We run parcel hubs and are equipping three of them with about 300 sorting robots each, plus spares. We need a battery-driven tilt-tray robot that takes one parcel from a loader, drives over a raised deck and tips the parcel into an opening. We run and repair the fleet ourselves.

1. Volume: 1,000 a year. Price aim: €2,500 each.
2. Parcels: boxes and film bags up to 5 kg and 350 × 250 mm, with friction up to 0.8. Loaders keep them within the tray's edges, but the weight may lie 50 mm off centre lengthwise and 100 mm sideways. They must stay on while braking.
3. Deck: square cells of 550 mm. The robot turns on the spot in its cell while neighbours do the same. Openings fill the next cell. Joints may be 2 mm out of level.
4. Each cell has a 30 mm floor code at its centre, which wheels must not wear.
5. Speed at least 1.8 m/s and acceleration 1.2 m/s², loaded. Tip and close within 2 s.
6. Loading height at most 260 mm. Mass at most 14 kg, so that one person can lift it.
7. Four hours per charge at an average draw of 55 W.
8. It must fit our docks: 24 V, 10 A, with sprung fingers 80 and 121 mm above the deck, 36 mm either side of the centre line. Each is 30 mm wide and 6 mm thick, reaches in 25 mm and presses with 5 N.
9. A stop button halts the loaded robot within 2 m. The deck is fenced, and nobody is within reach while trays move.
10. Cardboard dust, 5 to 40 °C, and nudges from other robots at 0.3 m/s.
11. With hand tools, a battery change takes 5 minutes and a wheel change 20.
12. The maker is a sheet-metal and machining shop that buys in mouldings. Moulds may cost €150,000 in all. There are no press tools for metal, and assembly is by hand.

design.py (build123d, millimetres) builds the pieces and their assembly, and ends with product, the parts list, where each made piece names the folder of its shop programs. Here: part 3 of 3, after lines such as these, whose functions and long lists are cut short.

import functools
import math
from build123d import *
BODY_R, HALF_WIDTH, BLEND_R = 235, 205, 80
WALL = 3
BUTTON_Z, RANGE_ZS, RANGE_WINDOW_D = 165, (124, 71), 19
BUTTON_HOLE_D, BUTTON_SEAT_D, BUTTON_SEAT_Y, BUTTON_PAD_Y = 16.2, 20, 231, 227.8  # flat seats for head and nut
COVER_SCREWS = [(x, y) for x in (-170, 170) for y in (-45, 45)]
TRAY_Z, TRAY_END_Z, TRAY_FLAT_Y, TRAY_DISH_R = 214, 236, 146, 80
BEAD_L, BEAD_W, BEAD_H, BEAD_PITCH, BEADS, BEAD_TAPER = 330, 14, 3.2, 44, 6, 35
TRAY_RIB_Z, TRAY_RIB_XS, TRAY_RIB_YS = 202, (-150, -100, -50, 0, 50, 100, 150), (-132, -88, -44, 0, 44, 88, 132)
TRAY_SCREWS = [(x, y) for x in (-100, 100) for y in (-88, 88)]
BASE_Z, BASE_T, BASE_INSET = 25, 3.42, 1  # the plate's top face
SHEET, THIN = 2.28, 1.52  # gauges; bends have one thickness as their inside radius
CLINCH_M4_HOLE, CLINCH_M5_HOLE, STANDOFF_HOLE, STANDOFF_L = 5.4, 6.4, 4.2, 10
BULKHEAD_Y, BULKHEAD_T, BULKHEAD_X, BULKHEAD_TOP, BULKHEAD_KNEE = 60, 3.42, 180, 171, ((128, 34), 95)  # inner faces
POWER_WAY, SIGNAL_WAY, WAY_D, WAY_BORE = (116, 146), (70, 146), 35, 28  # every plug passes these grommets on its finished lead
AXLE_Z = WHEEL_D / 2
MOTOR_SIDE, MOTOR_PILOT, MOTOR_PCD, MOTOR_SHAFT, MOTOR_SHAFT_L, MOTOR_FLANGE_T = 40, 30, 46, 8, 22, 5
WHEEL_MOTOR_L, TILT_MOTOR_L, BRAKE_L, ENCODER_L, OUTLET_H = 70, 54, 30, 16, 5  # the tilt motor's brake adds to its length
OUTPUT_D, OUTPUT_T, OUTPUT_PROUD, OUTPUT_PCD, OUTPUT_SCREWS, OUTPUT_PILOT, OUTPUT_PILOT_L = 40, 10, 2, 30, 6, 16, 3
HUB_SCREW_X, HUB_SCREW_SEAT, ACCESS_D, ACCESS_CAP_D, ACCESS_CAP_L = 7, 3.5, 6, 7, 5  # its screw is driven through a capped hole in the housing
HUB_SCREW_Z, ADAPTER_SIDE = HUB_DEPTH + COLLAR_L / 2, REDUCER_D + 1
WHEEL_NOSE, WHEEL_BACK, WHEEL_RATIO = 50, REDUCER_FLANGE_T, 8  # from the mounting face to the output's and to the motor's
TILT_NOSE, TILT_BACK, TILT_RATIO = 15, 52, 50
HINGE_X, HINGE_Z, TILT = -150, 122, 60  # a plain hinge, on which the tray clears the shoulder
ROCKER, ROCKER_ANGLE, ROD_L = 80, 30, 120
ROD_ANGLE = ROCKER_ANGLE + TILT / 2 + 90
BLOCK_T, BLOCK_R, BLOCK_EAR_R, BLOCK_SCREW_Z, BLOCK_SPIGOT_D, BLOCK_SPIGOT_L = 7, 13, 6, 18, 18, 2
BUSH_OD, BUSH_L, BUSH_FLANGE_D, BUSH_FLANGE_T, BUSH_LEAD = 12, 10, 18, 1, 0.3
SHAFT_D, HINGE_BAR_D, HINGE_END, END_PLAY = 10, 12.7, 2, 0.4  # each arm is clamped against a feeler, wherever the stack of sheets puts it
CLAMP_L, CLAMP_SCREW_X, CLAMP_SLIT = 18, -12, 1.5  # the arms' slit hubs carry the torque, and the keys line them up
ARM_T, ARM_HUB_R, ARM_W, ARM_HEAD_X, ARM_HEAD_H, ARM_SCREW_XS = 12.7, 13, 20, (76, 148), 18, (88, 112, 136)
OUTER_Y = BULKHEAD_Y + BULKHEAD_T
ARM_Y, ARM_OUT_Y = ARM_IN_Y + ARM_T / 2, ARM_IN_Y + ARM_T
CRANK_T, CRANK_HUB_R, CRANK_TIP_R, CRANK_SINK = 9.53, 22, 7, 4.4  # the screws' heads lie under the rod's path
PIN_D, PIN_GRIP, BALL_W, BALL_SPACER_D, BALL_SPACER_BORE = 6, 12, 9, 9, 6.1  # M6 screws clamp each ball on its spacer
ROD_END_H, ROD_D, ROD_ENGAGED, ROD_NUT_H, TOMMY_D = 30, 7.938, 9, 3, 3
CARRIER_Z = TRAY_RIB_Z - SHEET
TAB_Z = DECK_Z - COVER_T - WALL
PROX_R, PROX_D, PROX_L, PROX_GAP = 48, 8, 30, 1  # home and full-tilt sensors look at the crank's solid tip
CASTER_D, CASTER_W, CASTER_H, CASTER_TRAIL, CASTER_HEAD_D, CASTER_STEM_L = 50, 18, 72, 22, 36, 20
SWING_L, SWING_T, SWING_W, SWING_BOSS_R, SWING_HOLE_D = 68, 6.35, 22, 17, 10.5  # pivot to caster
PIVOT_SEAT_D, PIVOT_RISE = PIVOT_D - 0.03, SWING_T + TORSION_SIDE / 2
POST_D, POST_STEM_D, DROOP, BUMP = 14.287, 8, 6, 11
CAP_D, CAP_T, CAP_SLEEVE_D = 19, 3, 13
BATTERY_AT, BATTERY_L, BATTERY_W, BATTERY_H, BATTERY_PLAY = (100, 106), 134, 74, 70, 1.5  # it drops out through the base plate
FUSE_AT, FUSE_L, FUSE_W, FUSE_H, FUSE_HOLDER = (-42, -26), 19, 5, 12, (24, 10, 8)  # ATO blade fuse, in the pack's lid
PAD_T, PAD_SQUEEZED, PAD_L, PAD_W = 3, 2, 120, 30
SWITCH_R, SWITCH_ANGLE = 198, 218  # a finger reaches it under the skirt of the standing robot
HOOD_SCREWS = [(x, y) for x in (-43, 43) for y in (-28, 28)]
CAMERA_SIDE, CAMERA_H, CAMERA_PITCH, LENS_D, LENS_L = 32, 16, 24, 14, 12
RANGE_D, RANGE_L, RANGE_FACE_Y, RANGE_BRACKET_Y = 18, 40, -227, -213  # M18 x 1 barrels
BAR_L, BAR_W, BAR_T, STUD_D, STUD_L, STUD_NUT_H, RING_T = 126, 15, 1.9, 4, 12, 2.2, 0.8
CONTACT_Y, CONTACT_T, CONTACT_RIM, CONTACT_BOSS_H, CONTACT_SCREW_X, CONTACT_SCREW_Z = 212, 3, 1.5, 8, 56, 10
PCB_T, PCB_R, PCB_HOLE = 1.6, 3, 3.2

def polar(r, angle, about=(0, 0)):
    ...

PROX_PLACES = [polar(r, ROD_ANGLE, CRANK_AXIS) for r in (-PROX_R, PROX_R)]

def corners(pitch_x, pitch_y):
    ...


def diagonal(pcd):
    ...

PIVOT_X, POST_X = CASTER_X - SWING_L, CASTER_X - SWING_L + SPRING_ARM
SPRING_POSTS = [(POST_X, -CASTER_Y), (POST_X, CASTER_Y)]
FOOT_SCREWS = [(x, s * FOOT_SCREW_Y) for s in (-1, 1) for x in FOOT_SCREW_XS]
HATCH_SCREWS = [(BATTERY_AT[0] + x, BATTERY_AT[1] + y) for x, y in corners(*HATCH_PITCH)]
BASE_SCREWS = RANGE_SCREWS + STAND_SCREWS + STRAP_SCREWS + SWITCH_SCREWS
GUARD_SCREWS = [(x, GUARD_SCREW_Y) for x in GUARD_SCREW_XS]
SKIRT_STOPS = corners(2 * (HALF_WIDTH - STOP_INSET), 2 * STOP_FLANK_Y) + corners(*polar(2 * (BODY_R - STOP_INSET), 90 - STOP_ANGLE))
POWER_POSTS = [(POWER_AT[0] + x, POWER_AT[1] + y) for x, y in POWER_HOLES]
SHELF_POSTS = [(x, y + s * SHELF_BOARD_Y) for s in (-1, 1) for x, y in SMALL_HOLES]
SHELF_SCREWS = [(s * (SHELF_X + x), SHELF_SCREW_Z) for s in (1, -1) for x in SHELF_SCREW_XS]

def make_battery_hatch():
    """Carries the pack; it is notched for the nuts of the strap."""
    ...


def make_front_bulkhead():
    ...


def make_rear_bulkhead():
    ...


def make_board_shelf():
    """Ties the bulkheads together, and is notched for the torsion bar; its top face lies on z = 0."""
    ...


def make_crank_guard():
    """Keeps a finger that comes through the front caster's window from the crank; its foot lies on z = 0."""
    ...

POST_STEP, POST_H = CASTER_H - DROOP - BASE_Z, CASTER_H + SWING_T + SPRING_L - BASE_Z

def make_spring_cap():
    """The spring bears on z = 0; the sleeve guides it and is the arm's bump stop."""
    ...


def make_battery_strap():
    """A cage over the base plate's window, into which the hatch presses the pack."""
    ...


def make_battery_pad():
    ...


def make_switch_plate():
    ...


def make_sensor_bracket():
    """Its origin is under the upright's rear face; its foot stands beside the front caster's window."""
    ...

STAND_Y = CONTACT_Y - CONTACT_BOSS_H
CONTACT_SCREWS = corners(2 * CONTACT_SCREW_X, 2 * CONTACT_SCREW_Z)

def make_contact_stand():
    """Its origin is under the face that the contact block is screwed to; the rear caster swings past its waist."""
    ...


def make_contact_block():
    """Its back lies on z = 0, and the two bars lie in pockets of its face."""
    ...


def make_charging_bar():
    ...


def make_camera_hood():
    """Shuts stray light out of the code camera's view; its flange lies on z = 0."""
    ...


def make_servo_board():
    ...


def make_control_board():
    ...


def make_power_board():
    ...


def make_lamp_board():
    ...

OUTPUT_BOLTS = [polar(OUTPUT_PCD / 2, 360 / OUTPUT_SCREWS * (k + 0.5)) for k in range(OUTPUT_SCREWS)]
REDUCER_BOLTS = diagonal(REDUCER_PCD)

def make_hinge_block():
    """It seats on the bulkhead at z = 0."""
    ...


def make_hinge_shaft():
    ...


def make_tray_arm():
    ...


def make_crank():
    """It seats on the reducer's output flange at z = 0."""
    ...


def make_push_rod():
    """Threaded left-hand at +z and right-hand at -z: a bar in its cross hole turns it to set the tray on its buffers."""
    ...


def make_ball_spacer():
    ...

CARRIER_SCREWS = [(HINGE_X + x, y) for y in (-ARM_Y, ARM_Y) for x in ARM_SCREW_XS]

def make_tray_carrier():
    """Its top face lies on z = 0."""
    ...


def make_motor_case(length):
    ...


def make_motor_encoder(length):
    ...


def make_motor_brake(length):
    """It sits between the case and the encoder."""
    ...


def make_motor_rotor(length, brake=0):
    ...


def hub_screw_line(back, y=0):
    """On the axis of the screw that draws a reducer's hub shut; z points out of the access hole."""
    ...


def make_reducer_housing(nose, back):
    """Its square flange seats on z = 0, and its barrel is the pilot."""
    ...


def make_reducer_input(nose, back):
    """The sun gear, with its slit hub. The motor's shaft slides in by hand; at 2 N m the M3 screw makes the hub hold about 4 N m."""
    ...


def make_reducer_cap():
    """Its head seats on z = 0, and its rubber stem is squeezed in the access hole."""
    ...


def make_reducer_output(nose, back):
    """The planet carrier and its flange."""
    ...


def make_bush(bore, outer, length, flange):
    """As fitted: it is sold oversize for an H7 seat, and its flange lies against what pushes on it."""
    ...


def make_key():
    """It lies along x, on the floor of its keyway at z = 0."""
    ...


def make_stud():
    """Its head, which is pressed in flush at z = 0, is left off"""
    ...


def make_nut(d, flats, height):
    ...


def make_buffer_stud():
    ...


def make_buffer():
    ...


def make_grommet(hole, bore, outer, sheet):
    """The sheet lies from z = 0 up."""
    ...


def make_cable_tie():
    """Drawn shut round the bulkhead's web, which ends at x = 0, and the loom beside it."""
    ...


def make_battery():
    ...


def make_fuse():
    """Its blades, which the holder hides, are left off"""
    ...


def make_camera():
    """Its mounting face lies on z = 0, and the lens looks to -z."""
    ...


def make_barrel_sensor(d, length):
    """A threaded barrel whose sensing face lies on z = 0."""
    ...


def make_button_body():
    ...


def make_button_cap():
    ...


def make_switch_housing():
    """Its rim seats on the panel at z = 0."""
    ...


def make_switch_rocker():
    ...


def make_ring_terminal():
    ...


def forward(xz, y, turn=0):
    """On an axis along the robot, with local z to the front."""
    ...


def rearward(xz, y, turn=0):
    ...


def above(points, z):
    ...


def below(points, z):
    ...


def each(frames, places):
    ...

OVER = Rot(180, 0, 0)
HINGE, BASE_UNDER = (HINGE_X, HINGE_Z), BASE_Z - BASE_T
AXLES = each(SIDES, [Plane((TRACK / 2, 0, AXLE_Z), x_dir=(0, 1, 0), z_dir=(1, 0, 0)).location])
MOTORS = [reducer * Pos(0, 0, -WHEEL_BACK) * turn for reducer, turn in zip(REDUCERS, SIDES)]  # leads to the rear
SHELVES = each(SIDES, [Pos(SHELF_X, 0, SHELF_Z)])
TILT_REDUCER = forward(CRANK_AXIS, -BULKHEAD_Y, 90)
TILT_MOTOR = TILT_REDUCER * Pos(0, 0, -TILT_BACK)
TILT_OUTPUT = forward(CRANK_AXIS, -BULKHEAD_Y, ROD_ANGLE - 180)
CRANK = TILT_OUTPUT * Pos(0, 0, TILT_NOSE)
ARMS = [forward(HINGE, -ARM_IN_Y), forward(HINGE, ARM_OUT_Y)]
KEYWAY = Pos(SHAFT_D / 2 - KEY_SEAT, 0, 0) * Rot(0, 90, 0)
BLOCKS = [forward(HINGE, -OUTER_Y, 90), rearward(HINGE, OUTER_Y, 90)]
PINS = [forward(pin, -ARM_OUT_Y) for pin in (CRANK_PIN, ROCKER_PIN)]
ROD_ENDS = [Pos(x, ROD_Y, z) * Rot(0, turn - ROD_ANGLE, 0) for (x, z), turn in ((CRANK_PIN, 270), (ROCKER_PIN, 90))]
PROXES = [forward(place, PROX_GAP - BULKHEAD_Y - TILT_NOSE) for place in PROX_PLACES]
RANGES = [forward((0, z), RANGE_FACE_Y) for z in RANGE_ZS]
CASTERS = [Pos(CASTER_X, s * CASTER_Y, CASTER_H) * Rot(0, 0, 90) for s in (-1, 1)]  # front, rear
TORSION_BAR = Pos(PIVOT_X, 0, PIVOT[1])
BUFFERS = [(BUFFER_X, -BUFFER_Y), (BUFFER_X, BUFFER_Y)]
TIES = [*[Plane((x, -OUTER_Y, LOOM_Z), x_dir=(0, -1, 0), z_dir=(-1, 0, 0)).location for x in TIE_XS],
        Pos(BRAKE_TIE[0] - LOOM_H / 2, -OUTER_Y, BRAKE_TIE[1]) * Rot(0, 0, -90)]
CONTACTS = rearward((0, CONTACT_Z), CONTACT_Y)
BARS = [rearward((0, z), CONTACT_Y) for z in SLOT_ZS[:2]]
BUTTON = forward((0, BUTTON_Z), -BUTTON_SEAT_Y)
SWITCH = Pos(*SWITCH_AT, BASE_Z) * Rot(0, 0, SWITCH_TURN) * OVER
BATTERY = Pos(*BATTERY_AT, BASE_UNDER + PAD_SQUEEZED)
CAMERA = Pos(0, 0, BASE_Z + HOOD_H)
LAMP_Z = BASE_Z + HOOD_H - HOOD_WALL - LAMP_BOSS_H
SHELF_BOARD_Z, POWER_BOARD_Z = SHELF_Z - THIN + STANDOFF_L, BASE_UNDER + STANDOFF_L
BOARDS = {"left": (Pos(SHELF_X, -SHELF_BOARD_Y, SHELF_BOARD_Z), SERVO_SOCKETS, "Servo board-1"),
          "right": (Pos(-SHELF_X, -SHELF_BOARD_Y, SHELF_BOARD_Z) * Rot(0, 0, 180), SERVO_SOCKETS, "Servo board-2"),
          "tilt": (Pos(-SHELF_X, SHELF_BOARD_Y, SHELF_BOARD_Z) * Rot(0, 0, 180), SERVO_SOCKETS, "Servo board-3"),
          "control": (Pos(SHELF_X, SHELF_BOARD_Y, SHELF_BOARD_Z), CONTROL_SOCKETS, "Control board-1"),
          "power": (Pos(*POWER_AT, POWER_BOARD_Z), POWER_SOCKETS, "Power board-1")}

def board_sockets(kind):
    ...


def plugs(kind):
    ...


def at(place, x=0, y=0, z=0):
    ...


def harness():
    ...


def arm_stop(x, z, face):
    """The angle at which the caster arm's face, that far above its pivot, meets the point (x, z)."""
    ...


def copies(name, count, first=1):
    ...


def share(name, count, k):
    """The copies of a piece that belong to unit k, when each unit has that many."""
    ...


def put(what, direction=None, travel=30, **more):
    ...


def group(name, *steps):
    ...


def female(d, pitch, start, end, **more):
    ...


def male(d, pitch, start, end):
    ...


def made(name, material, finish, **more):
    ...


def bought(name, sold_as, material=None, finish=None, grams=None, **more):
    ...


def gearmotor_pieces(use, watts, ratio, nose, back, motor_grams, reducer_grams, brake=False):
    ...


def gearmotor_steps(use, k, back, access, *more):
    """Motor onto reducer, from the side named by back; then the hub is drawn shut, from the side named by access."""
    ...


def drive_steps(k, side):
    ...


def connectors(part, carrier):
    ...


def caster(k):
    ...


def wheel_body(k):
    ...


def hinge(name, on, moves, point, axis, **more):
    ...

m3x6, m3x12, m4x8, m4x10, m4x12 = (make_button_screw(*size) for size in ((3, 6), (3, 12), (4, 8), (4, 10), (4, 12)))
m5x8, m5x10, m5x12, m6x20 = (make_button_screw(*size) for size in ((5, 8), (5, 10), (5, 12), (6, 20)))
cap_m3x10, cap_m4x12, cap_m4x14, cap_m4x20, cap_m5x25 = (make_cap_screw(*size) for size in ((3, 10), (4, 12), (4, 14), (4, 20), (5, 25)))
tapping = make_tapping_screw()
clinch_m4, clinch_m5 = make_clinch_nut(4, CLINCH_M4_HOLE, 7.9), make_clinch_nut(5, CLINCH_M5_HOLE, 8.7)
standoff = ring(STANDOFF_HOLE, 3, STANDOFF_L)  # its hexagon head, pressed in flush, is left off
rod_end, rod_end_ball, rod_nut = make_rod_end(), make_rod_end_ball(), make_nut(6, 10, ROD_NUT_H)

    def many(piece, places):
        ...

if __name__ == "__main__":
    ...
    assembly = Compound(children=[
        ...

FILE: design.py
        *many(make_spring_cap(), above(SPRING_POSTS, BASE_Z + POST_H)),  # Spring cap
        *many(m4x12, above(SPRING_POSTS, BASE_Z + POST_H + CAP_T)),  # Cap screw
        # tilt frame
        Location() * make_front_bulkhead(),  # Front bulkhead-1
        Location() * make_rear_bulkhead(),  # Rear bulkhead-1
        *many(clinch_m5, above(FOOT_SCREWS, BASE_Z + BULKHEAD_T)),  # Foot nut
        *many(m5x10, below(FOOT_SCREWS, BASE_UNDER)),  # Foot screw
        *many(clinch_m5, below(sorted(COVER_SCREWS, key=lambda p: p[1]), TAB_Z - BULKHEAD_T)),  # Tab nut
        *many(make_board_shelf(), SHELVES),  # Board shelf
        *many(clinch_m4, [face(place, s * (BULKHEAD_Y - THIN)) for face, s in ((rearward, -1), (forward, 1)) for place in SHELF_SCREWS]),  # Shelf nut
        *many(m4x8, [face(place, s * OUTER_Y) for face, s in ((forward, -1), (rearward, 1)) for place in SHELF_SCREWS]),  # Shelf screw
        *many(make_grommet(WAY_D, WAY_BORE, WAY_D + 5, BULKHEAD_T), [forward(POWER_WAY, -BULKHEAD_Y), forward(SIGNAL_WAY, -BULKHEAD_Y), rearward(POWER_WAY, BULKHEAD_Y)]),  # Bulkhead grommet
        *many(make_cable_tie(), TIES),  # Cable tie
        Pos(0, 0, BASE_Z) * make_crank_guard(),  # Crank guard-1
        *many(clinch_m5, above(GUARD_SCREWS, BASE_Z + SHEET)),  # Guard nut
        *many(m5x8, below(GUARD_SCREWS, BASE_UNDER)),  # Guard screw
        *many(make_buffer(), below(BUFFERS, TAB_Z)),  # Buffer
        *many(make_buffer_stud(), below(BUFFERS, TAB_Z)),  # Buffer stud
        *many(make_nut(6, 10, 5.2), below(BUFFERS, TAB_Z - BULKHEAD_T)),  # Buffer nut
        # tilt drive and linkage
        TILT_REDUCER * make_reducer_housing(TILT_NOSE, TILT_BACK),  # Tilt reducer housing-1
        TILT_REDUCER * make_reducer_input(TILT_NOSE, TILT_BACK),  # Tilt reducer input-1
        TILT_OUTPUT * make_reducer_output(TILT_NOSE, TILT_BACK),  # Tilt reducer output-1
        *many(m4x10, each([TILT_REDUCER], above(REDUCER_BOLTS, BULKHEAD_T))),  # Tilt reducer screw
        TILT_MOTOR * make_motor_case(TILT_MOTOR_L),  # Tilt motor case-1
        TILT_MOTOR * make_motor_rotor(TILT_MOTOR_L, BRAKE_L),  # Tilt motor rotor-1
        TILT_MOTOR * make_motor_brake(TILT_MOTOR_L),  # Tilt motor brake-1
        TILT_MOTOR * make_motor_encoder(TILT_MOTOR_L + BRAKE_L),  # Tilt motor encoder-1
        *many(cap_m4x12, each([TILT_MOTOR], below(diagonal(MOTOR_PCD), -MOTOR_FLANGE_T))),  # Tilt motor screw
        TILT_REDUCER * hub_screw_line(TILT_BACK, HUB_SCREW_SEAT) * cap_m3x10,  # Tilt hub screw-1
        TILT_REDUCER * hub_screw_line(TILT_BACK, ADAPTER_SIDE / 2) * make_reducer_cap(),  # Tilt reducer cap-1
        CRANK * make_crank(),  # Crank-1
        *many(cap_m4x12, each([CRANK], above(OUTPUT_BOLTS, CRANK_T - CRANK_SINK))),  # Crank screw
        *many(m6x20, each(PINS, [Pos(0, 0, PIN_GRIP)])),  # Rod pin
        *many(make_ball_spacer(), PINS),  # Ball spacer
        ROD_ENDS[0] * rod_end,  # Left-hand rod end-1
        ROD_ENDS[0] * rod_end_ball,  # Left-hand rod end ball-1
        ROD_ENDS[0] * Pos(0, 0, -ROD_END_H) * OVER * rod_nut,  # Left-hand rod nut-1
        ROD_ENDS[1] * rod_end,  # Rod end-1
        ROD_ENDS[1] * rod_end_ball,  # Rod end ball-1
        ROD_ENDS[1] * Pos(0, 0, -ROD_END_H) * OVER * rod_nut,  # Rod nut-1
        ROD_ENDS[0] * Pos(0, 0, -ROD_L / 2) * make_push_rod(),  # Push rod-1
        *many(make_hinge_block(), BLOCKS),  # Hinge block
        *many(m4x10, each(BLOCKS, below([(-BLOCK_SCREW_Z, 0), (BLOCK_SCREW_Z, 0)], -BULKHEAD_T))),  # Block screw
        *many(make_bush(SHAFT_D, BUSH_OD, BUSH_L, BUSH_FLANGE_D), each(BLOCKS, [Pos(0, 0, BLOCK_T)])),  # Hinge bush
        forward(HINGE, 0) * make_hinge_shaft(),  # Hinge shaft-1
        *many(make_key(), [forward(HINGE, y) * KEYWAY for y in (-ARM_Y, ARM_Y)]),  # Arm key
        *many(make_tray_arm(), ARMS),  # Tray arm
        *many(cap_m5x25, each(ARMS, [Pos(CLAMP_SCREW_X, -ARM_HUB_R, ARM_T / 2) * Rot(90, 0, 0)])),  # Clamp screw
        Pos(0, 0, TRAY_RIB_Z) * make_tray_carrier(),  # Tray carrier-1
        *many(m5x10, above(CARRIER_SCREWS, TRAY_RIB_Z)),  # Carrier screw
        *many(clinch_m5, below(TRAY_SCREWS, CARRIER_Z)),  # Carrier nut
        *many(m5x8, above(TRAY_SCREWS, TRAY_RIB_Z + WALL)),  # Tray screw
        *many(make_barrel_sensor(PROX_D, PROX_L), PROXES),  # Tilt sensor
        *many(make_nut(PROX_D, 13, 3), [face(p, y) for p in PROX_PLACES for face, y in ((forward, -OUTER_Y), (rearward, -BULKHEAD_Y))]),  # Tilt sensor nut
        # supply
        BATTERY * make_battery(),  # Battery-1
        BATTERY * Pos(*FUSE_AT, BATTERY_H + 2) * make_fuse(),  # Battery fuse-1
        *many(make_battery_pad(), [BATTERY * Pos(0, 0, z) for z in (-PAD_SQUEEZED, BATTERY_H + PAD_SQUEEZED - PAD_T)]),  # Battery pad
        Pos(*BATTERY_AT, BASE_Z) * make_battery_strap(),  # Battery strap-1
        Pos(*BATTERY_AT, BASE_UNDER - BASE_T) * make_battery_hatch(),  # Battery hatch-1
        *many(clinch_m5, above(HATCH_SCREWS, BASE_Z)),  # Hatch nut
        *many(m5x10, below(HATCH_SCREWS, BASE_UNDER - BASE_T)),  # Hatch screw
        SWITCH * OVER * make_switch_plate(),  # Switch plate-1
        SWITCH * make_switch_housing(),  # Main switch-1
        SWITCH * make_switch_rocker(),  # Main switch rocker-1
        Pos(0, STAND_Y, BASE_Z) * make_contact_stand(),  # Contact stand-1
        CONTACTS * make_contact_block(),  # Contact block-1
        *many(tapping, each([CONTACTS], below(CONTACT_SCREWS, -CONTACT_BOSS_H - SHEET))),  # Contact screw
        *many(make_charging_bar(), each(BARS, [Pos(0, 0, CONTACT_T)])),  # Charging bar
        *many(make_stud(), each(BARS, below([(0, 0)], CONTACT_T + BAR_T))),  # Bar stud
        *many(make_nut(STUD_D, 7, STUD_NUT_H), each(BARS, [OVER])),  # Bar nut
        *many(make_ring_terminal(), each(BARS, [Pos(0, 0, -STUD_NUT_H) * OVER])),  # Ring terminal
        *many(make_nut(STUD_D, 7, 3.2), each(BARS, below([(0, 0)], -STUD_NUT_H - RING_T))),  # Terminal nut
        # sensors
        Pos(0, 0, BASE_Z) * make_camera_hood(),  # Camera hood-1
        *many(tapping, below(HOOD_SCREWS, BASE_UNDER)),  # Hood screw
        CAMERA * make_camera(),  # Camera-1
        Pos(0, 0, LAMP_Z) * OVER * make_lamp_board(),  # Lamp board-1
        *many(m3x12, below(corners(CAMERA_PITCH, CAMERA_PITCH), LAMP_Z - PCB_T)),  # Camera screw
        Pos(0, RANGE_BRACKET_Y, BASE_Z) * make_sensor_bracket(),  # Sensor bracket-1
        *many(make_barrel_sensor(RANGE_D, RANGE_L), RANGES),  # Range sensor

        *many(make_nut(RANGE_D, 24, 4), [face((0, z), y) for z in RANGE_ZS for face, y in ((forward, RANGE_BRACKET_Y - SHEET), (rearward, RANGE_BRACKET_Y))]),  # Range sensor nut
        BUTTON * make_button_body(),  # Stop button-1
        BUTTON * make_button_cap(),  # Stop button cap-1
        rearward((0, BUTTON_Z), -BUTTON_PAD_Y) * make_nut(16, 18, 3),  # Stop button nut-1
        # boards
        *many(make_servo_board(), [BOARDS[name][0] for name in ("left", "right", "tilt")]),  # Servo board
        BOARDS["control"][0] * make_control_board(),  # Control board-1
        BOARDS["power"][0] * make_power_board(),  # Power board-1
        *many(standoff, each(SHELVES, above(SHELF_POSTS, -THIN)) + above(POWER_POSTS, BASE_UNDER)),  # Standoff
        *many(m3x6, each(SHELVES, above(SHELF_POSTS, STANDOFF_L - THIN + PCB_T)) + above(POWER_POSTS, POWER_BOARD_Z + PCB_T)),  # Board screw
        *board_sockets("Main"),  # Main socket
        *plugs("Main"),  # Main plug
        *board_sockets("Power"),  # Power socket
        *plugs("Power"),  # Power plug
        *board_sockets("Phase"),  # Phase socket
        *plugs("Phase"),  # Phase plug
        *board_sockets("Signal"),  # Signal socket
        *plugs("Signal"),  # Signal plug
        *board_sockets("Wide"),  # Wide socket
        *plugs("Wide"),  # Wide plug
        *board_sockets("Link"),  # Link socket
        *plugs("Link"),  # Link plug
        *board_sockets("Two-way"),  # Two-way socket
        *plugs("Two-way"),  # Two-way plug
        *board_sockets("Three-way"),  # Three-way socket
        *plugs("Three-way"),  # Three-way plug
        *board_sockets("Five-way"),  # Five-way socket
        *plugs("Five-way"),  # Five-way plug
        *board_sockets("Six-way"),  # Six-way socket
        *plugs("Six-way"),  # Six-way plug
    ])

    SHEET_ALU, BAR_ALU = "aluminium 5052-H32", "aluminium 6061-T6"
    CASTER = "swivel castor 50 x 18, height 72, stem M8 x 20, 40 kg"
    ROD_END, LEFT_ROD_END = (f"female rod end M6, {hand}-hand, bore 6, 6.8 kN" for hand in ("right", "left"))
    BUFFER = "conical rubber buffer 20 x 20 on an M6 stud, 55 Shore A"
    STOP, ROCKER_SWITCH = "latching stop button M16, black, break contact 3 A 24 V", "rectangular rocker switch 31 x 25, cut-out 28.5 x 22, 1-pole, 16 A"
    PROX, RANGE = "inductive proximity sensor M8 x 30, 12 V, 2 mm", "ultrasonic range sensor M18 x 40, 12 V, 2 m"
    CONNECTOR_KINDS = {"Main": ("XT60 2-pole, 30 A, 60 A peak", "yellow plastic", 3.5), "Power": ("XT30 2-pole, 15 A", "yellow plastic", 1),
                       "Phase": ("MSTB 5.08 3-pole, 12 A", "green plastic", 3), "Signal": ("JST PH 4-way, 2 A", "white plastic", 0.2),
                       "Wide": ("JST PH 8-way, 2 A", "white plastic", 0.4), "Link": ("JST PH 10-way, 2 A", "white plastic", 0.5),
                       "Two-way": ("JST PH 2-way, 2 A", "white plastic", 0.1), "Three-way": ("JST PH 3-way, 2 A", "white plastic", 0.15),
                       "Five-way": ("JST PH 5-way, 2 A", "white plastic", 0.25), "Six-way": ("JST PH 6-way, 2 A", "white plastic", 0.3)}
    # screws that go into metal get a medium threadlocker, but for those of tray, cover and hatch, which have a nylon patch
    SCREWS = {"ISO7380 M3x6": ["Board screw"], "ISO7380 M3x12": ["Camera screw"], "ISO7380 M4x8": ["Shelf screw"], "ISO7380 M4x10": ["Wheel screw", "Tilt reducer screw", "Block screw"],
              "ISO7380 M4x12": ["Cap screw"], "ISO7380 M5x8": ["Base screw", "Guard screw", "Tray screw"], "ISO7380 M5x10": ["Foot screw", "Cheek screw", "Hatch screw", "Carrier screw"],
              "ISO7380 M5x12": ["Cover screw", "Bracket screw", "Post screw", "Skirt stop screw"], "ISO7380 M6x20": ["Rod pin"],
              "ISO4762 M4x12": ["Wheel motor screw", "Tilt motor screw", "Crank screw"], "ISO4762 M4x14": ["Wheel reducer screw"], "ISO4762 M4x20": ["Caster screw"],
              "ISO4762 M3x10": ["Wheel hub screw", "Tilt hub screw"], "ISO4762 M5x25": ["Clamp screw"], "TAPPING 2.9x9.5": ["Hood screw", "Contact screw"],
              "CLINCH M5": ["Base nut", "Foot nut", "Cheek nut", "Hatch nut", "Guard nut", "Tab nut", "Carrier nut"], "CLINCH M4": ["Shelf nut"],
              "STANDOFF M3x10": ["Standoff"], "STUD M4x12": ["Bar stud"], "ISO2338 4x8": ["Dowel"], "ISO2338 6x16": ["Caster pin"],
              "ISO7040 M8": ["Caster nut"], "ISO4032 M6": ["Buffer nut"], "ISO4035 M6": ["Rod nut"], "ISO4035 M4": ["Bar nut"], "ISO4032 M4": ["Terminal nut"]}
    TOP, BOTTOM, FRONT, REAR, LEFT, RIGHT = (0, 0, 1), (0, 0, -1), (0, -1, 0), (0, 1, 0), (1, 0, 0), (-1, 0, 0)
    ALONG_CRANK, ALONG_ROD = [(x, 0, z) for x, z in (polar(-1, ROD_ANGLE), polar(1, ROD_ANGLE))]
    DROOPED, BUMPED = arm_stop(POST_X + POST_D / 2, BASE_Z + POST_STEP, -PIVOT_RISE), arm_stop(POST_X + CAP_SLEEVE_D / 2, CASTER_H + SWING_T + BUMP, SWING_T - PIVOT_RISE)
    MOTOR_RPM, WHEEL_MOTOR_NM, TILT_MOTOR_NM = 3000, (0.32, 0.7), (0.19, 0.38)  # rated, and at the boards' current limit
    ROLL = 2 * math.pi * AXLE_Z
    board_copies = [copy for _, _, copy in BOARDS.values()]
    shelf_posts = 2 * len(SHELF_POSTS)
    shelf_nuts = [[f"Shelf nut-{first + 2 * k + j}" for first in (1, 5) for j in (0, 1)] for k in (0, 1)]  # two in front, then two at the rear

    product = {
        "name": "Tilt-tray parcel sorting robot",
        "yearly": 1000,  # three hubs of about 300 robots
        "pieces": {
            **made("Shell", "PC-ABS", "#24346f plastic"),
            **made("Top cover", "PC-ABS", "#1b2140 plastic"),
            **made("Tray", "ABS", "#e6bb1c plastic"),
            **made("Tray liner", "PET", "#8b8d90 plastic"),
            **made("Skirt seal", "foam", "black rubber"),
            **{name: entry for piece in ("Base plate", "Sensor bracket", "Contact stand", "Tray carrier", "Battery strap", "Battery hatch")
               for name, entry in made(piece, SHEET_ALU, "black paint").items()},
            **made("Tray arm", BAR_ALU, "black paint"),
            **{name: entry for piece in ("Front bulkhead", "Rear bulkhead", "Board shelf", "Caster cheek", "Switch plate", "Crank guard")
               for name, entry in made(piece, SHEET_ALU, "aluminium").items()},
            **{name: entry for piece in ("Drive bracket", "Wheel rim", "Caster arm", "Torsion bar", "Spring post", "Hinge block", "Skirt stop")
               for name, entry in made(piece, BAR_ALU, "aluminium").items()},
            **made("Tread", "TPU", "#26262a rubber"),
            **made("Caster spring", "stainless steel 304", "stainless steel"),
            **made("Spring cap", "acetal (POM)", "black plastic"),
            **made("Crank", "steel C45", "zinc steel"),
            **made("Push rod", "stainless steel 303", "stainless steel"),
            **made("Ball spacer", "stainless steel 303", "stainless steel"),
            **made("Hinge shaft", "stainless steel 303", "stainless steel"),
            **made("Battery pad", "foam", "black rubber"),
            **made("Contact block", "PBT-GF30", "black plastic"),
            **made("Charging bar", "copper", "nickel"),
            **made("Camera hood", "ABS", "black plastic"),
            **{name: entry for piece in ("Servo board", "Control board", "Power board", "Lamp board") for name, entry in made(piece, "FR4", "green").items()},
            **gearmotor_pieces("Wheel", 100, WHEEL_RATIO, WHEEL_NOSE, WHEEL_BACK, (310, 90), (290, 215)),
            **gearmotor_pieces("Tilt", 60, TILT_RATIO, TILT_NOSE, TILT_BACK, (230, 70), (330, 255), brake=True),
            **bought("Arm key", "parallel key DIN6885 A 3 x 3 x 10, steel C45", "steel C45", "bright steel", 0.7),
            **bought("Hinge bush", "flanged plain bush 10 x 12 x 10, flange 18, plastic", "filled pa6 with solid lubricant", "dark grey plastic", 0.7),
            **bought("Caster bush", "flanged plain bush 6 x 8 x 4, flange 12, plastic", "filled pa6 with solid lubricant", "dark grey plastic", 0.2),
            **bought("Caster head", CASTER, "zinc steel", "zinc steel", 36, threads=[male(8, 1.25, (0, 0, 0), (0, 0, CASTER_STEM_L))]),
            **bought("Caster swivel", CASTER, "zinc steel", "zinc steel", 57),
            **bought("Caster wheel", CASTER, "rubber", "dark grey rubber", 32),
            **bought("Rod end", ROD_END, "zinc steel", "zinc steel", 19.6, threads=[female(6, 1, (0, 0, -ROD_END_H), (0, 0, 12 - ROD_END_H))]),
            **bought("Rod end ball", ROD_END, "bearing steel", "chrome", 5.4),
            **bought("Left-hand rod end", LEFT_ROD_END, "zinc steel", "zinc steel", 19.6, threads=[female(6, 1, (0, 0, -ROD_END_H), (0, 0, 12 - ROD_END_H), hand="left")]),
            **bought("Left-hand rod end ball", LEFT_ROD_END, "bearing steel", "chrome", 5.4),
            **bought("Left-hand rod nut", "thin nut DIN 439 M6, left-hand", "zinc steel", "zinc steel", 1.4, threads=[female(6, 1, (0, 0, 0), (0, 0, ROD_NUT_H), hand="left")]),
            **bought("Cable tie", "cable tie 3.6 x 140, nylon, 180 N", "pa66", "natural white nylon", 0.7, flexible=True),
            **bought("Buffer", BUFFER, "rubber", "black rubber", 5.9),
            **bought("Buffer stud", BUFFER, "zinc steel", "zinc steel", 6.4, threads=[male(6, 1, (0, 0, 0), (0, 0, 18))]),
            **bought("Bulkhead grommet", "rubber grommet for a 35 mm hole, 35 x 28, 3.5 mm panel", "rubber", "black rubber", 6, flexible=True),
            **bought("Battery", "lithium-ion battery pack 7S4P 24 V 10 Ah, with 40 A protection board, thermistor, fuse holder and sockets", "cells in a PVC sleeve", "#2f6fb5 plastic", 1550),
            **bought("Battery fuse", "ATO blade fuse 35 A 32 V", "pa66", "#2a8c86 plastic", 1.4),
            **bought("Main switch", ROCKER_SWITCH, "pa66", "black plastic", 10.9),
            **bought("Main switch rocker", ROCKER_SWITCH, "pa66", "red plastic", 3.6),
            **bought("Ring terminal", "insulated crimp lug for M4, 1.5 mm2", "copper, tinned", "tin", 0.8),
            **bought("Camera", "global-shutter code camera 32 x 32, 5 V 1.5 W, M12 lens", "aluminium", "black paint", 45,
                     threads=[female(3, 0.5, (x, y, 0), (x, y, 7)) for x, y in corners(CAMERA_PITCH, CAMERA_PITCH)]),
            **bought("Range sensor", RANGE, "PBT", "black plastic", 20, threads=[male(RANGE_D, 1, (0, 0, 0), (0, 0, 3 - RANGE_L))]),
            **bought("Range sensor nut", "sensor nut M18 x 1", "PBT", "black plastic", 1.4, threads=[female(RANGE_D, 1, (0, 0, 0), (0, 0, 4))]),
            **bought("Tilt sensor", PROX, "nickel brass", "nickel", 12, threads=[male(PROX_D, 1, (0, 0, 0), (0, 0, 3 - PROX_L))]),
            **bought("Tilt sensor nut", "sensor nut M8 x 1", "nickel brass", "nickel", 2.4, threads=[female(PROX_D, 1, (0, 0, 0), (0, 0, 3))]),
            **bought("Stop button", STOP, "aluminium", "black paint", 13.7, threads=[male(16, 1, (0, 0, 0), (0, 0, -15))]),
            **bought("Stop button cap", STOP, "aluminium", "#3a1216 plastic", 2.3),
            **bought("Stop button nut", STOP, "nickel brass", "nickel", 2.4, threads=[female(16, 1, (0, 0, 0), (0, 0, 3))]),
            **{f"{kind} {part}": {"bought": f"{sold} {form}", "material": "PA66", "finish": finish, "grams": grams}
               for kind, (sold, finish, grams) in CONNECTOR_KINDS.items() for part, form in (("socket", "board socket"), ("plug", "cable plug"))},
            **{name: {"bought": size} for size, names in SCREWS.items() for name in names},
        },
        "bodies": {
            "chassis": ["Base plate-1"],
            "left wheel": wheel_body(1),
            "right wheel": wheel_body(2),
            "left rotor": ["Wheel motor rotor-1", "Wheel reducer input-1", "Wheel hub screw-1"],
            "right rotor": ["Wheel motor rotor-2", "Wheel reducer input-2", "Wheel hub screw-2"],
            "tilt rotor": ["Tilt motor rotor-1", "Tilt reducer input-1", "Tilt hub screw-1"],
            "crank": ["Crank-1", "Tilt reducer output-1", *copies("Crank screw", OUTPUT_SCREWS), "Rod pin-1", "Ball spacer-1", "Left-hand rod end ball-1"],
            "push rod": ["Push rod-1", "Left-hand rod end-1", "Left-hand rod nut-1", "Rod end-1", "Rod nut-1"],
            "tray": ["Tray-1", "Tray liner-1", "Tray carrier-1", "Hinge shaft-1", "Rod pin-2", "Ball spacer-2", "Rod end ball-1", *copies("Tray arm", 2), *copies("Arm key", 2),
                     *copies("Clamp screw", 2), *copies("Carrier screw", 6), *copies("Carrier nut", 4), *copies("Tray screw", 4)],
            "caster arm": ["Torsion bar-1", *copies("Caster arm", 2), *copies("Caster screw", 4), *copies("Caster pin", 2), *copies("Caster head", 2), *copies("Caster nut", 2)],
            "front swivel": ["Caster swivel-1"], "front roller": ["Caster wheel-1"],
            "rear swivel": ["Caster swivel-2"], "rear roller": ["Caster wheel-2"],
            "stop button": ["Stop button cap-1"], "main switch": ["Main switch rocker-1"],
        },
        "joins": [
            ["Tray liner-1", "Tray-1", "glue"], ["Battery pad-1", "Battery hatch-1", "glue"], ["Battery pad-2", "Battery strap-1", "glue"],
            ["Main switch-1", "Switch plate-1", "snap"],
            *[[copy, "Base plate-1", "glue"] for copy in copies("Skirt seal", 2)],
            *[[copy, "Front bulkhead-1", "tie"] for copy in copies("Cable tie", len(TIES))],
            # clinch nuts, standoffs and studs are pressed in, and the sheet flows into their undercut
            *[[copy, "Base plate-1", "press"]
              for copy in copies("Base nut", len(BASE_SCREWS)) + copies("Hatch nut", 4) + copies("Dowel", 4) + copies("Standoff", len(POWER_POSTS), shelf_posts + 1)],
            *[[copy, f"Board shelf-{k}", "press"] for k in (1, 2) for copy in shelf_nuts[k - 1] + share("Standoff", len(SHELF_POSTS), k)],
            *[[copy, f"Caster cheek-{k}", "press"] for k in (1, 2) for copy in share("Cheek nut", 2, k)],
            *[[copy, "Tray carrier-1", "press"] for copy in copies("Carrier nut", 4)],
            *[[copy, "Crank guard-1", "press"] for copy in copies("Guard nut", 2)],
            *[[copy, wall, "press"] for k, wall in ((1, "Front bulkhead-1"), (2, "Rear bulkhead-1")) for copy in share("Foot nut", 3, k) + share("Tab nut", 2, k)],
            *[join for k in (1, 2) for join in (
                [f"Tread-{k}", f"Wheel rim-{k}", "overmould"], [f"Hinge bush-{k}", f"Hinge block-{k}", "press"], [f"Caster bush-{k}", f"Caster cheek-{k}", "press"],
                [f"Caster pin-{k}", "Torsion bar-1", "press"], [f"Tray arm-{k}", "Hinge shaft-1", "clamp"], [f"Bar stud-{k}", f"Charging bar-{k}", "press"])],
            # each motor's shaft is clamped in the slit hub of its reducer, so no force goes through the bearings of either
            *[join for use, k in (("Wheel", 1), ("Wheel", 2), ("Tilt", 1)) for join in (
                [f"{use} motor rotor-{k}", f"{use} reducer input-{k}", "clamp"], [f"{use} reducer cap-{k}", f"{use} reducer housing-{k}", "press"])],
            *[[socket, copy, "solder"] for copy in board_copies for socket in connectors("socket", copy)],
            *[[plug_copy, socket, "press"] for copy in board_copies for plug_copy, socket in zip(connectors("plug", copy), connectors("socket", copy))],
            *[[copy, "Battery-1", "press"] for copy in connectors("plug", "Battery-1") + ["Battery fuse-1"]],
        ],
        "joints": [
            *[hinge(f"{name} wheel", "chassis", f"{name} wheel", at(axle), LEFT) for name, axle in zip(("left", "right"), AXLES)],
            *[hinge(f"{name} rotor", "chassis", f"{name} rotor", at(motor), LEFT) for name, motor in zip(("left", "right"), MOTORS)],
            hinge("crank", "chassis", "crank", at(CRANK), FRONT),
            hinge("tilt rotor", "chassis", "tilt rotor", at(TILT_MOTOR), FRONT),
            # both rod ends are ball joints, which work in one plane here
            hinge("crank pin", "crank", "push rod", at(ROD_ENDS[0]), FRONT),
            hinge("tray", "chassis", "tray", (HINGE_X, 0, HINGE_Z), FRONT, range=[0, TILT]),
            hinge("caster arm", "chassis", "caster arm", at(TORSION_BAR), FRONT, range=[DROOPED, BUMPED], lifted=True),
            *[joint for name, place in zip(("front", "rear"), CASTERS) for joint in (
                hinge(f"{name} swivel", "caster arm", f"{name} swivel", at(place), TOP),
                hinge(f"{name} roller", f"{name} swivel", f"{name} roller", at(place, CASTER_TRAIL, 0, CASTER_D / 2 - CASTER_H), LEFT))],
            {"name": "stop button", "type": "slide", "on": "chassis", "moves": "stop button", "at": list(at(BUTTON)), "axis": list(REAR), "range": [0, 2.5]},
            hinge("main switch", "chassis", "main switch", at(SWITCH, 0, 0, 1.1), (*polar(1, SWITCH_ANGLE), 0), range=[0, 16]),
        ],
        "loops": [{"between": ["push rod", "tray"], "at": list(at(ROD_ENDS[1])), "axis": list(FRONT)}],
        "stops": [{"joint": "caster arm", "at": DROOPED, "between": ["Caster arm-1", "Spring post-1"]},
                  {"joint": "caster arm", "at": BUMPED, "between": ["Caster arm-1", "Spring cap-1"]}],
        "springs": [{"copy": f"Caster spring-{k}", "from": ["caster arm", [x, y, CASTER_H + SWING_T]], "to": ["chassis", [x, y, BASE_Z + POST_H]]}
                    for k, (x, y) in enumerate(SPRING_POSTS, 1)],
        "couples": [*[{"follows": f"{name} rotor", "drive": f"{name} wheel", "ratio": WHEEL_RATIO, "between": [f"Wheel reducer input-{k}", f"Wheel reducer output-{k}"], "unit": True}
                      for k, name in ((1, "left"), (2, "right"))],
                    {"follows": "tilt rotor", "drive": "crank", "ratio": TILT_RATIO, "between": ["Tilt reducer input-1", "Tilt reducer output-1"], "unit": True}],
        # one planetary stage passes 95% of the torque, two pass 88%. While the tray closes, its board holds the crank to 2.5 N m, so that
        # something 20 thick under the lip is pressed with about 35 N more than the tray's weight; at a stall the crank turns back
        "drives": [*[{"joint": f"{name} wheel", "by": [f"Wheel motor case-{k}", f"Wheel motor rotor-{k}"], "rated": round(WHEEL_MOTOR_NM[0] * WHEEL_RATIO * 0.95, 1),
                      "peak": round(WHEEL_MOTOR_NM[1] * WHEEL_RATIO * 0.95, 1), "speed": 6 * MOTOR_RPM / WHEEL_RATIO, "brake": False} for k, name in ((1, "left"), (2, "right"))],
                   {"joint": "crank", "by": ["Tilt motor case-1", "Tilt motor rotor-1"], "rated": round(TILT_MOTOR_NM[0] * TILT_RATIO * 0.88, 1),
                    "peak": round(TILT_MOTOR_NM[1] * TILT_RATIO * 0.88, 1), "speed": 6 * MOTOR_RPM / TILT_RATIO, "brake": True}],
        "tools": [{"on": "Tray-1", "at": [0, 0, TRAY_Z + BEAD_H], "payload_kg": 5}],
        "carries": [{"on": ["Tray-1"], "newtons": 50}],
        "rolls": {"along": list(FRONT), "wheels": [["left wheel", "Tread-1"], ["right wheel", "Tread-2"], ["front roller", "Caster wheel-1"], ["rear roller", "Caster wheel-2"]]},
        # Rails
        #   24 V: the pack, 10 Ah, through its 35 A fuse and an XT60 at each end to the power board (red and black, 4 mm2); 2.3 A on average,
        #     15 A with all motors at their rating, 31.5 A with all at their peak. The minus pole is never switched.
        #   24 V switched: through the relays K2 and K1 in series, 40 A each, to the three servo boards (red leads, twisted pairs of 1.5 mm2, XT30).
        #     K1 closes first, through 10 ohm; K2 bridges that resistor once the boards' capacitors are charged.
        #   12 V, 1 A: converter on the power board, for its relays and, over the grey link, the control board, sensors and lamp. The pack or the
        #     dock feeds it, through a diode each and the main switch (thin red lead): a flat robot wakes on its dock, and off, every relay is open.
        #   5 V, 1 A, and 3.3 V: converters on the control board (camera, processor, radio) and on each servo board (with 12 V for its gates).
        #   Charge, 10 A: the two bars, through the charge relay K3 and the shunt to the pack (red and black, 1.5 mm2); dead until the dock is sensed.
        # Loads and inputs
        #   Wheel motors, 5.5 A rated, 12 A peak; tilt motor, 3.3 A rated, 6.6 A peak: each its own servo board, by an orange phase lead (3 x 0.5 mm2).
        #   Their encoders: the same boards, by green leads. No fan. CAN reaches the servo boards by the purple chain.
        #   Tilt brake, 0.25 A: an output of the power board, from the switched rail, by the blue lead; without power it holds the crank.
        #   Stop button: in series with the coils of K1 and K2, by the yellow lead, so it cuts the drives and leaves the logic on. Dropped, K1 lays
        #     the drives across 4.7 ohm, which stops the loaded robot in 1.6 m from full speed. The controller reads button and rail apart, and re-arms.
        #   Range sensors and tilt sensors (black), camera and pack data (grey), lamp (white): inputs and outputs of the control board.
        #     Its plugs have 2 ways for the lamp, 3 for the sensors, 4 for CAN, 5 for the camera, 6 for the pack and 10 for the link.
        # The leads of the main switch and of the stop button end in spade receptacles, which pull off; these aren't drawn
        "cables": harness(),
        "order": [
            put("Base plate-1"),
            put(copies("Base nut", len(BASE_SCREWS)) + copies("Standoff", len(POWER_POSTS), shelf_posts + 1), BOTTOM),
            put(copies("Dowel", 4) + copies("Hatch nut", 4), TOP),
            group("camera", put("Camera hood-1"), put("Camera-1", TOP), put("Lamp board-1", BOTTOM, 60), put(copies("Camera screw", 4), BOTTOM, 60)),
            put("@camera", TOP), put(copies("Hood screw", 4), BOTTOM),
            *drive_steps(1, 1), put("@drive unit 1", TOP, 80),
            *drive_steps(2, -1), put("@drive unit 2", TOP, 80),
            put(copies("Bracket screw", 8), BOTTOM),
            put("Sensor bracket-1", TOP), put(copies("Base screw", 2), TOP),
            put(copies("Range sensor", 2), FRONT, 50), put(["Range sensor nut-1", "Range sensor nut-3"], FRONT), put(["Range sensor nut-2", "Range sensor nut-4"], REAR, 26),
            *[group(f"bar {k}", put(f"Charging bar-{k}"), put(f"Bar stud-{k}", REAR)) for k in (1, 2)],
            group("contacts", put("Contact block-1"), put("@bar 1", REAR), put("@bar 2", REAR), put(copies("Bar nut", 2), FRONT),
                  put(copies("Ring terminal", 2), FRONT), put(copies("Terminal nut", 2), FRONT)),
            group("stand", put("Contact stand-1"), put("@contacts", REAR), put(copies("Contact screw", 4), FRONT)),
            put("@stand", TOP), put(copies("Base screw", 2, 3), TOP),
            put("Switch plate-1", TOP), put(copies("Base screw", 2, 7), TOP), put(["Main switch-1", "Main switch rocker-1"], BOTTOM),
            *[group(copy.lower(), put(copy), put(connectors("socket", copy), TOP)) for copy in board_copies],
            put("@power board-1", TOP), put(copies("Board screw", len(POWER_POSTS), shelf_posts + 1), TOP),
            group("strap", put("Battery strap-1"), put("Battery pad-2", BOTTOM, 80)), put("@strap", TOP), put(copies("Base screw", 2, 5), TOP, 90),
            *[group(f"shelf {k}", put(f"Board shelf-{k}"), put(share("Standoff", len(SHELF_POSTS), k), BOTTOM),
                    put(shelf_nuts[k - 1][:2], REAR, 10), put(shelf_nuts[k - 1][2:], FRONT, 10),
                    *[put(f"@{BOARDS[name][2].lower()}", TOP) for name in names], put(share("Board screw", len(SHELF_POSTS), k), TOP))
              for k, names in ((1, ("left", "control")), (2, ("right", "tilt")))],
            gearmotor_steps("Tilt", 1, REAR, RIGHT, "brake"),
            *[group(f"{name} wall".lower(), put(f"{name} bulkhead-1"), put(share("Foot nut", 3, k), TOP, 10), put(share("Tab nut", 2, k), BOTTOM, 10),
                    put([f"Buffer-{k}", f"Buffer stud-{k}"], TOP), put(f"Buffer nut-{k}", BOTTOM), put(grommets, out),
                    put(f"Hinge block-{k}", out), put(f"Hinge bush-{k}", out), put(share("Block screw", 2, k), back))
              for k, name, out, back, grommets in ((1, "Front", FRONT, REAR, copies("Bulkhead grommet", 2)), (2, "Rear", REAR, FRONT, ["Bulkhead grommet-3"]))],
            group("push rod", put("Push rod-1"), put("Left-hand rod nut-1", ALONG_CRANK), put("Rod nut-1", ALONG_ROD),
                  put(["Left-hand rod end-1", "Left-hand rod end ball-1"], ALONG_CRANK), put(["Rod end-1", "Rod end ball-1"], ALONG_ROD)),
            # each inner nut is run on over its sensor's face, as the lead's plug doesn't pass it
            *[group(f"tilt sensor {k}", put(f"Tilt sensor-{k}"), put(f"Tilt sensor nut-{2 * k}", FRONT)) for k in (1, 2)],
            group("tilt unit", put("@front wall"), put("@tilt gearmotor 1", REAR), put(copies("Tilt reducer screw", 4), FRONT),
                  put("@tilt sensor 1", REAR), put("@tilt sensor 2", REAR), put(["Tilt sensor nut-1", "Tilt sensor nut-3"], FRONT),
                  put("@shelf 1", BOTTOM, 40), put("@shelf 2", BOTTOM, 40), put(copies("Shelf screw", 4), FRONT), put("Hinge shaft-1", REAR, 40),
                  put("@rear wall", REAR, 40), put(copies("Shelf screw", 4, 5), REAR),
                  put("Crank-1", FRONT), put(copies("Crank screw", OUTPUT_SCREWS), FRONT),
                  put(copies("Arm key", 2), LEFT, 10), put("Tray arm-1", FRONT), put("Tray arm-2", REAR), put(copies("Clamp screw", 2), BOTTOM),
                  put(copies("Ball spacer", 2), FRONT), put("@push rod", FRONT), put(copies("Rod pin", 2), FRONT)),
            group("guard", put("Crank guard-1"), put(copies("Guard nut", 2), TOP, 10)), put("@guard", TOP), put(copies("Guard screw", 2), BOTTOM),
            put("@tilt unit", TOP, 150), put(copies("Foot screw", 6), BOTTOM),
            put(copies("Spring post", 2), TOP), put(copies("Post screw", 2), BOTTOM),
            *[group(f"caster {k}", put(f"Caster arm-{k}"), put(caster(k), BOTTOM), put(f"Caster nut-{k}", TOP)) for k in (1, 2)],
            *[group(f"cheek {k}", put(f"Caster cheek-{k}"), put(share("Cheek nut", 2, k), TOP, 10), put(f"Caster bush-{k}", inward, 10)) for k, inward in ((1, REAR), (2, FRONT))],
            group("torsion bar", put("Torsion bar-1"), put("Caster pin-1", FRONT), put("Caster pin-2", REAR)),
            put("@caster 1", TOP, 110), put("@caster 2", TOP, 110), put("@cheek 1", TOP), put(copies("Cheek screw", 2), BOTTOM),
            put("@torsion bar", REAR, 360), put("@cheek 2", REAR, 15), put(copies("Cheek screw", 2, 3), BOTTOM), put(copies("Caster screw", 4), TOP),
            put(copies("Caster spring", 2), TOP, 40), put(copies("Spring cap", 2), TOP), put(copies("Cap screw", 2), TOP),
            put([copy for name in board_copies for copy in connectors("plug", name)], TOP, 90),
            put(copies("Cable tie", len(TIES)), in_place="tied"),
            put(copies("Skirt seal", 2), TOP, 10), put(copies("Skirt stop", len(SKIRT_STOPS)), TOP), put(copies("Skirt stop screw", len(SKIRT_STOPS)), BOTTOM),
            group("shell", put("Shell-1"), put(["Stop button-1", "Stop button cap-1"], FRONT, 40), put("Stop button nut-1", REAR, 40)),
            put("@shell", TOP, 200), put("Top cover-1", TOP), put(copies("Cover screw", 4), TOP),
            group("carrier", put("Tray carrier-1"), put(copies("Carrier nut", 4), BOTTOM)), put("@carrier", TOP), put(copies("Carrier screw", 6), TOP),
            put("Tray-1", TOP, 50), put("Tray liner-1", TOP), put(copies("Tray screw", 4), TOP),
            # the pack goes in last, from below, with its plugs on
            group("pack", put("Battery-1"), put(connectors("plug", "Battery-1") + ["Battery fuse-1"], TOP)), put("@pack", BOTTOM, 110),
            group("hatch", put("Battery hatch-1"), put("Battery pad-1", TOP)), put("@hatch", BOTTOM), put(copies("Hatch screw", 4), BOTTOM),
        ],
        "show": [{"light": True, "seconds": 0.3}, {"move": {"roll": round(1.5 * ROLL)}, "seconds": 1.6}, {"move": {"crank": 180}, "seconds": 1.1},
                 {"move": {"crank": 360}, "seconds": 1.1}, {"move": {"roll": round(3 * ROLL)}, "seconds": 1.6}],
        "spec": {"size": [2 * HALF_WIDTH, 2 * BODY_R, TRAY_END_Z], "grams": 12000, "volts": 24, "watts": 55, "run_hours": 4},
    }
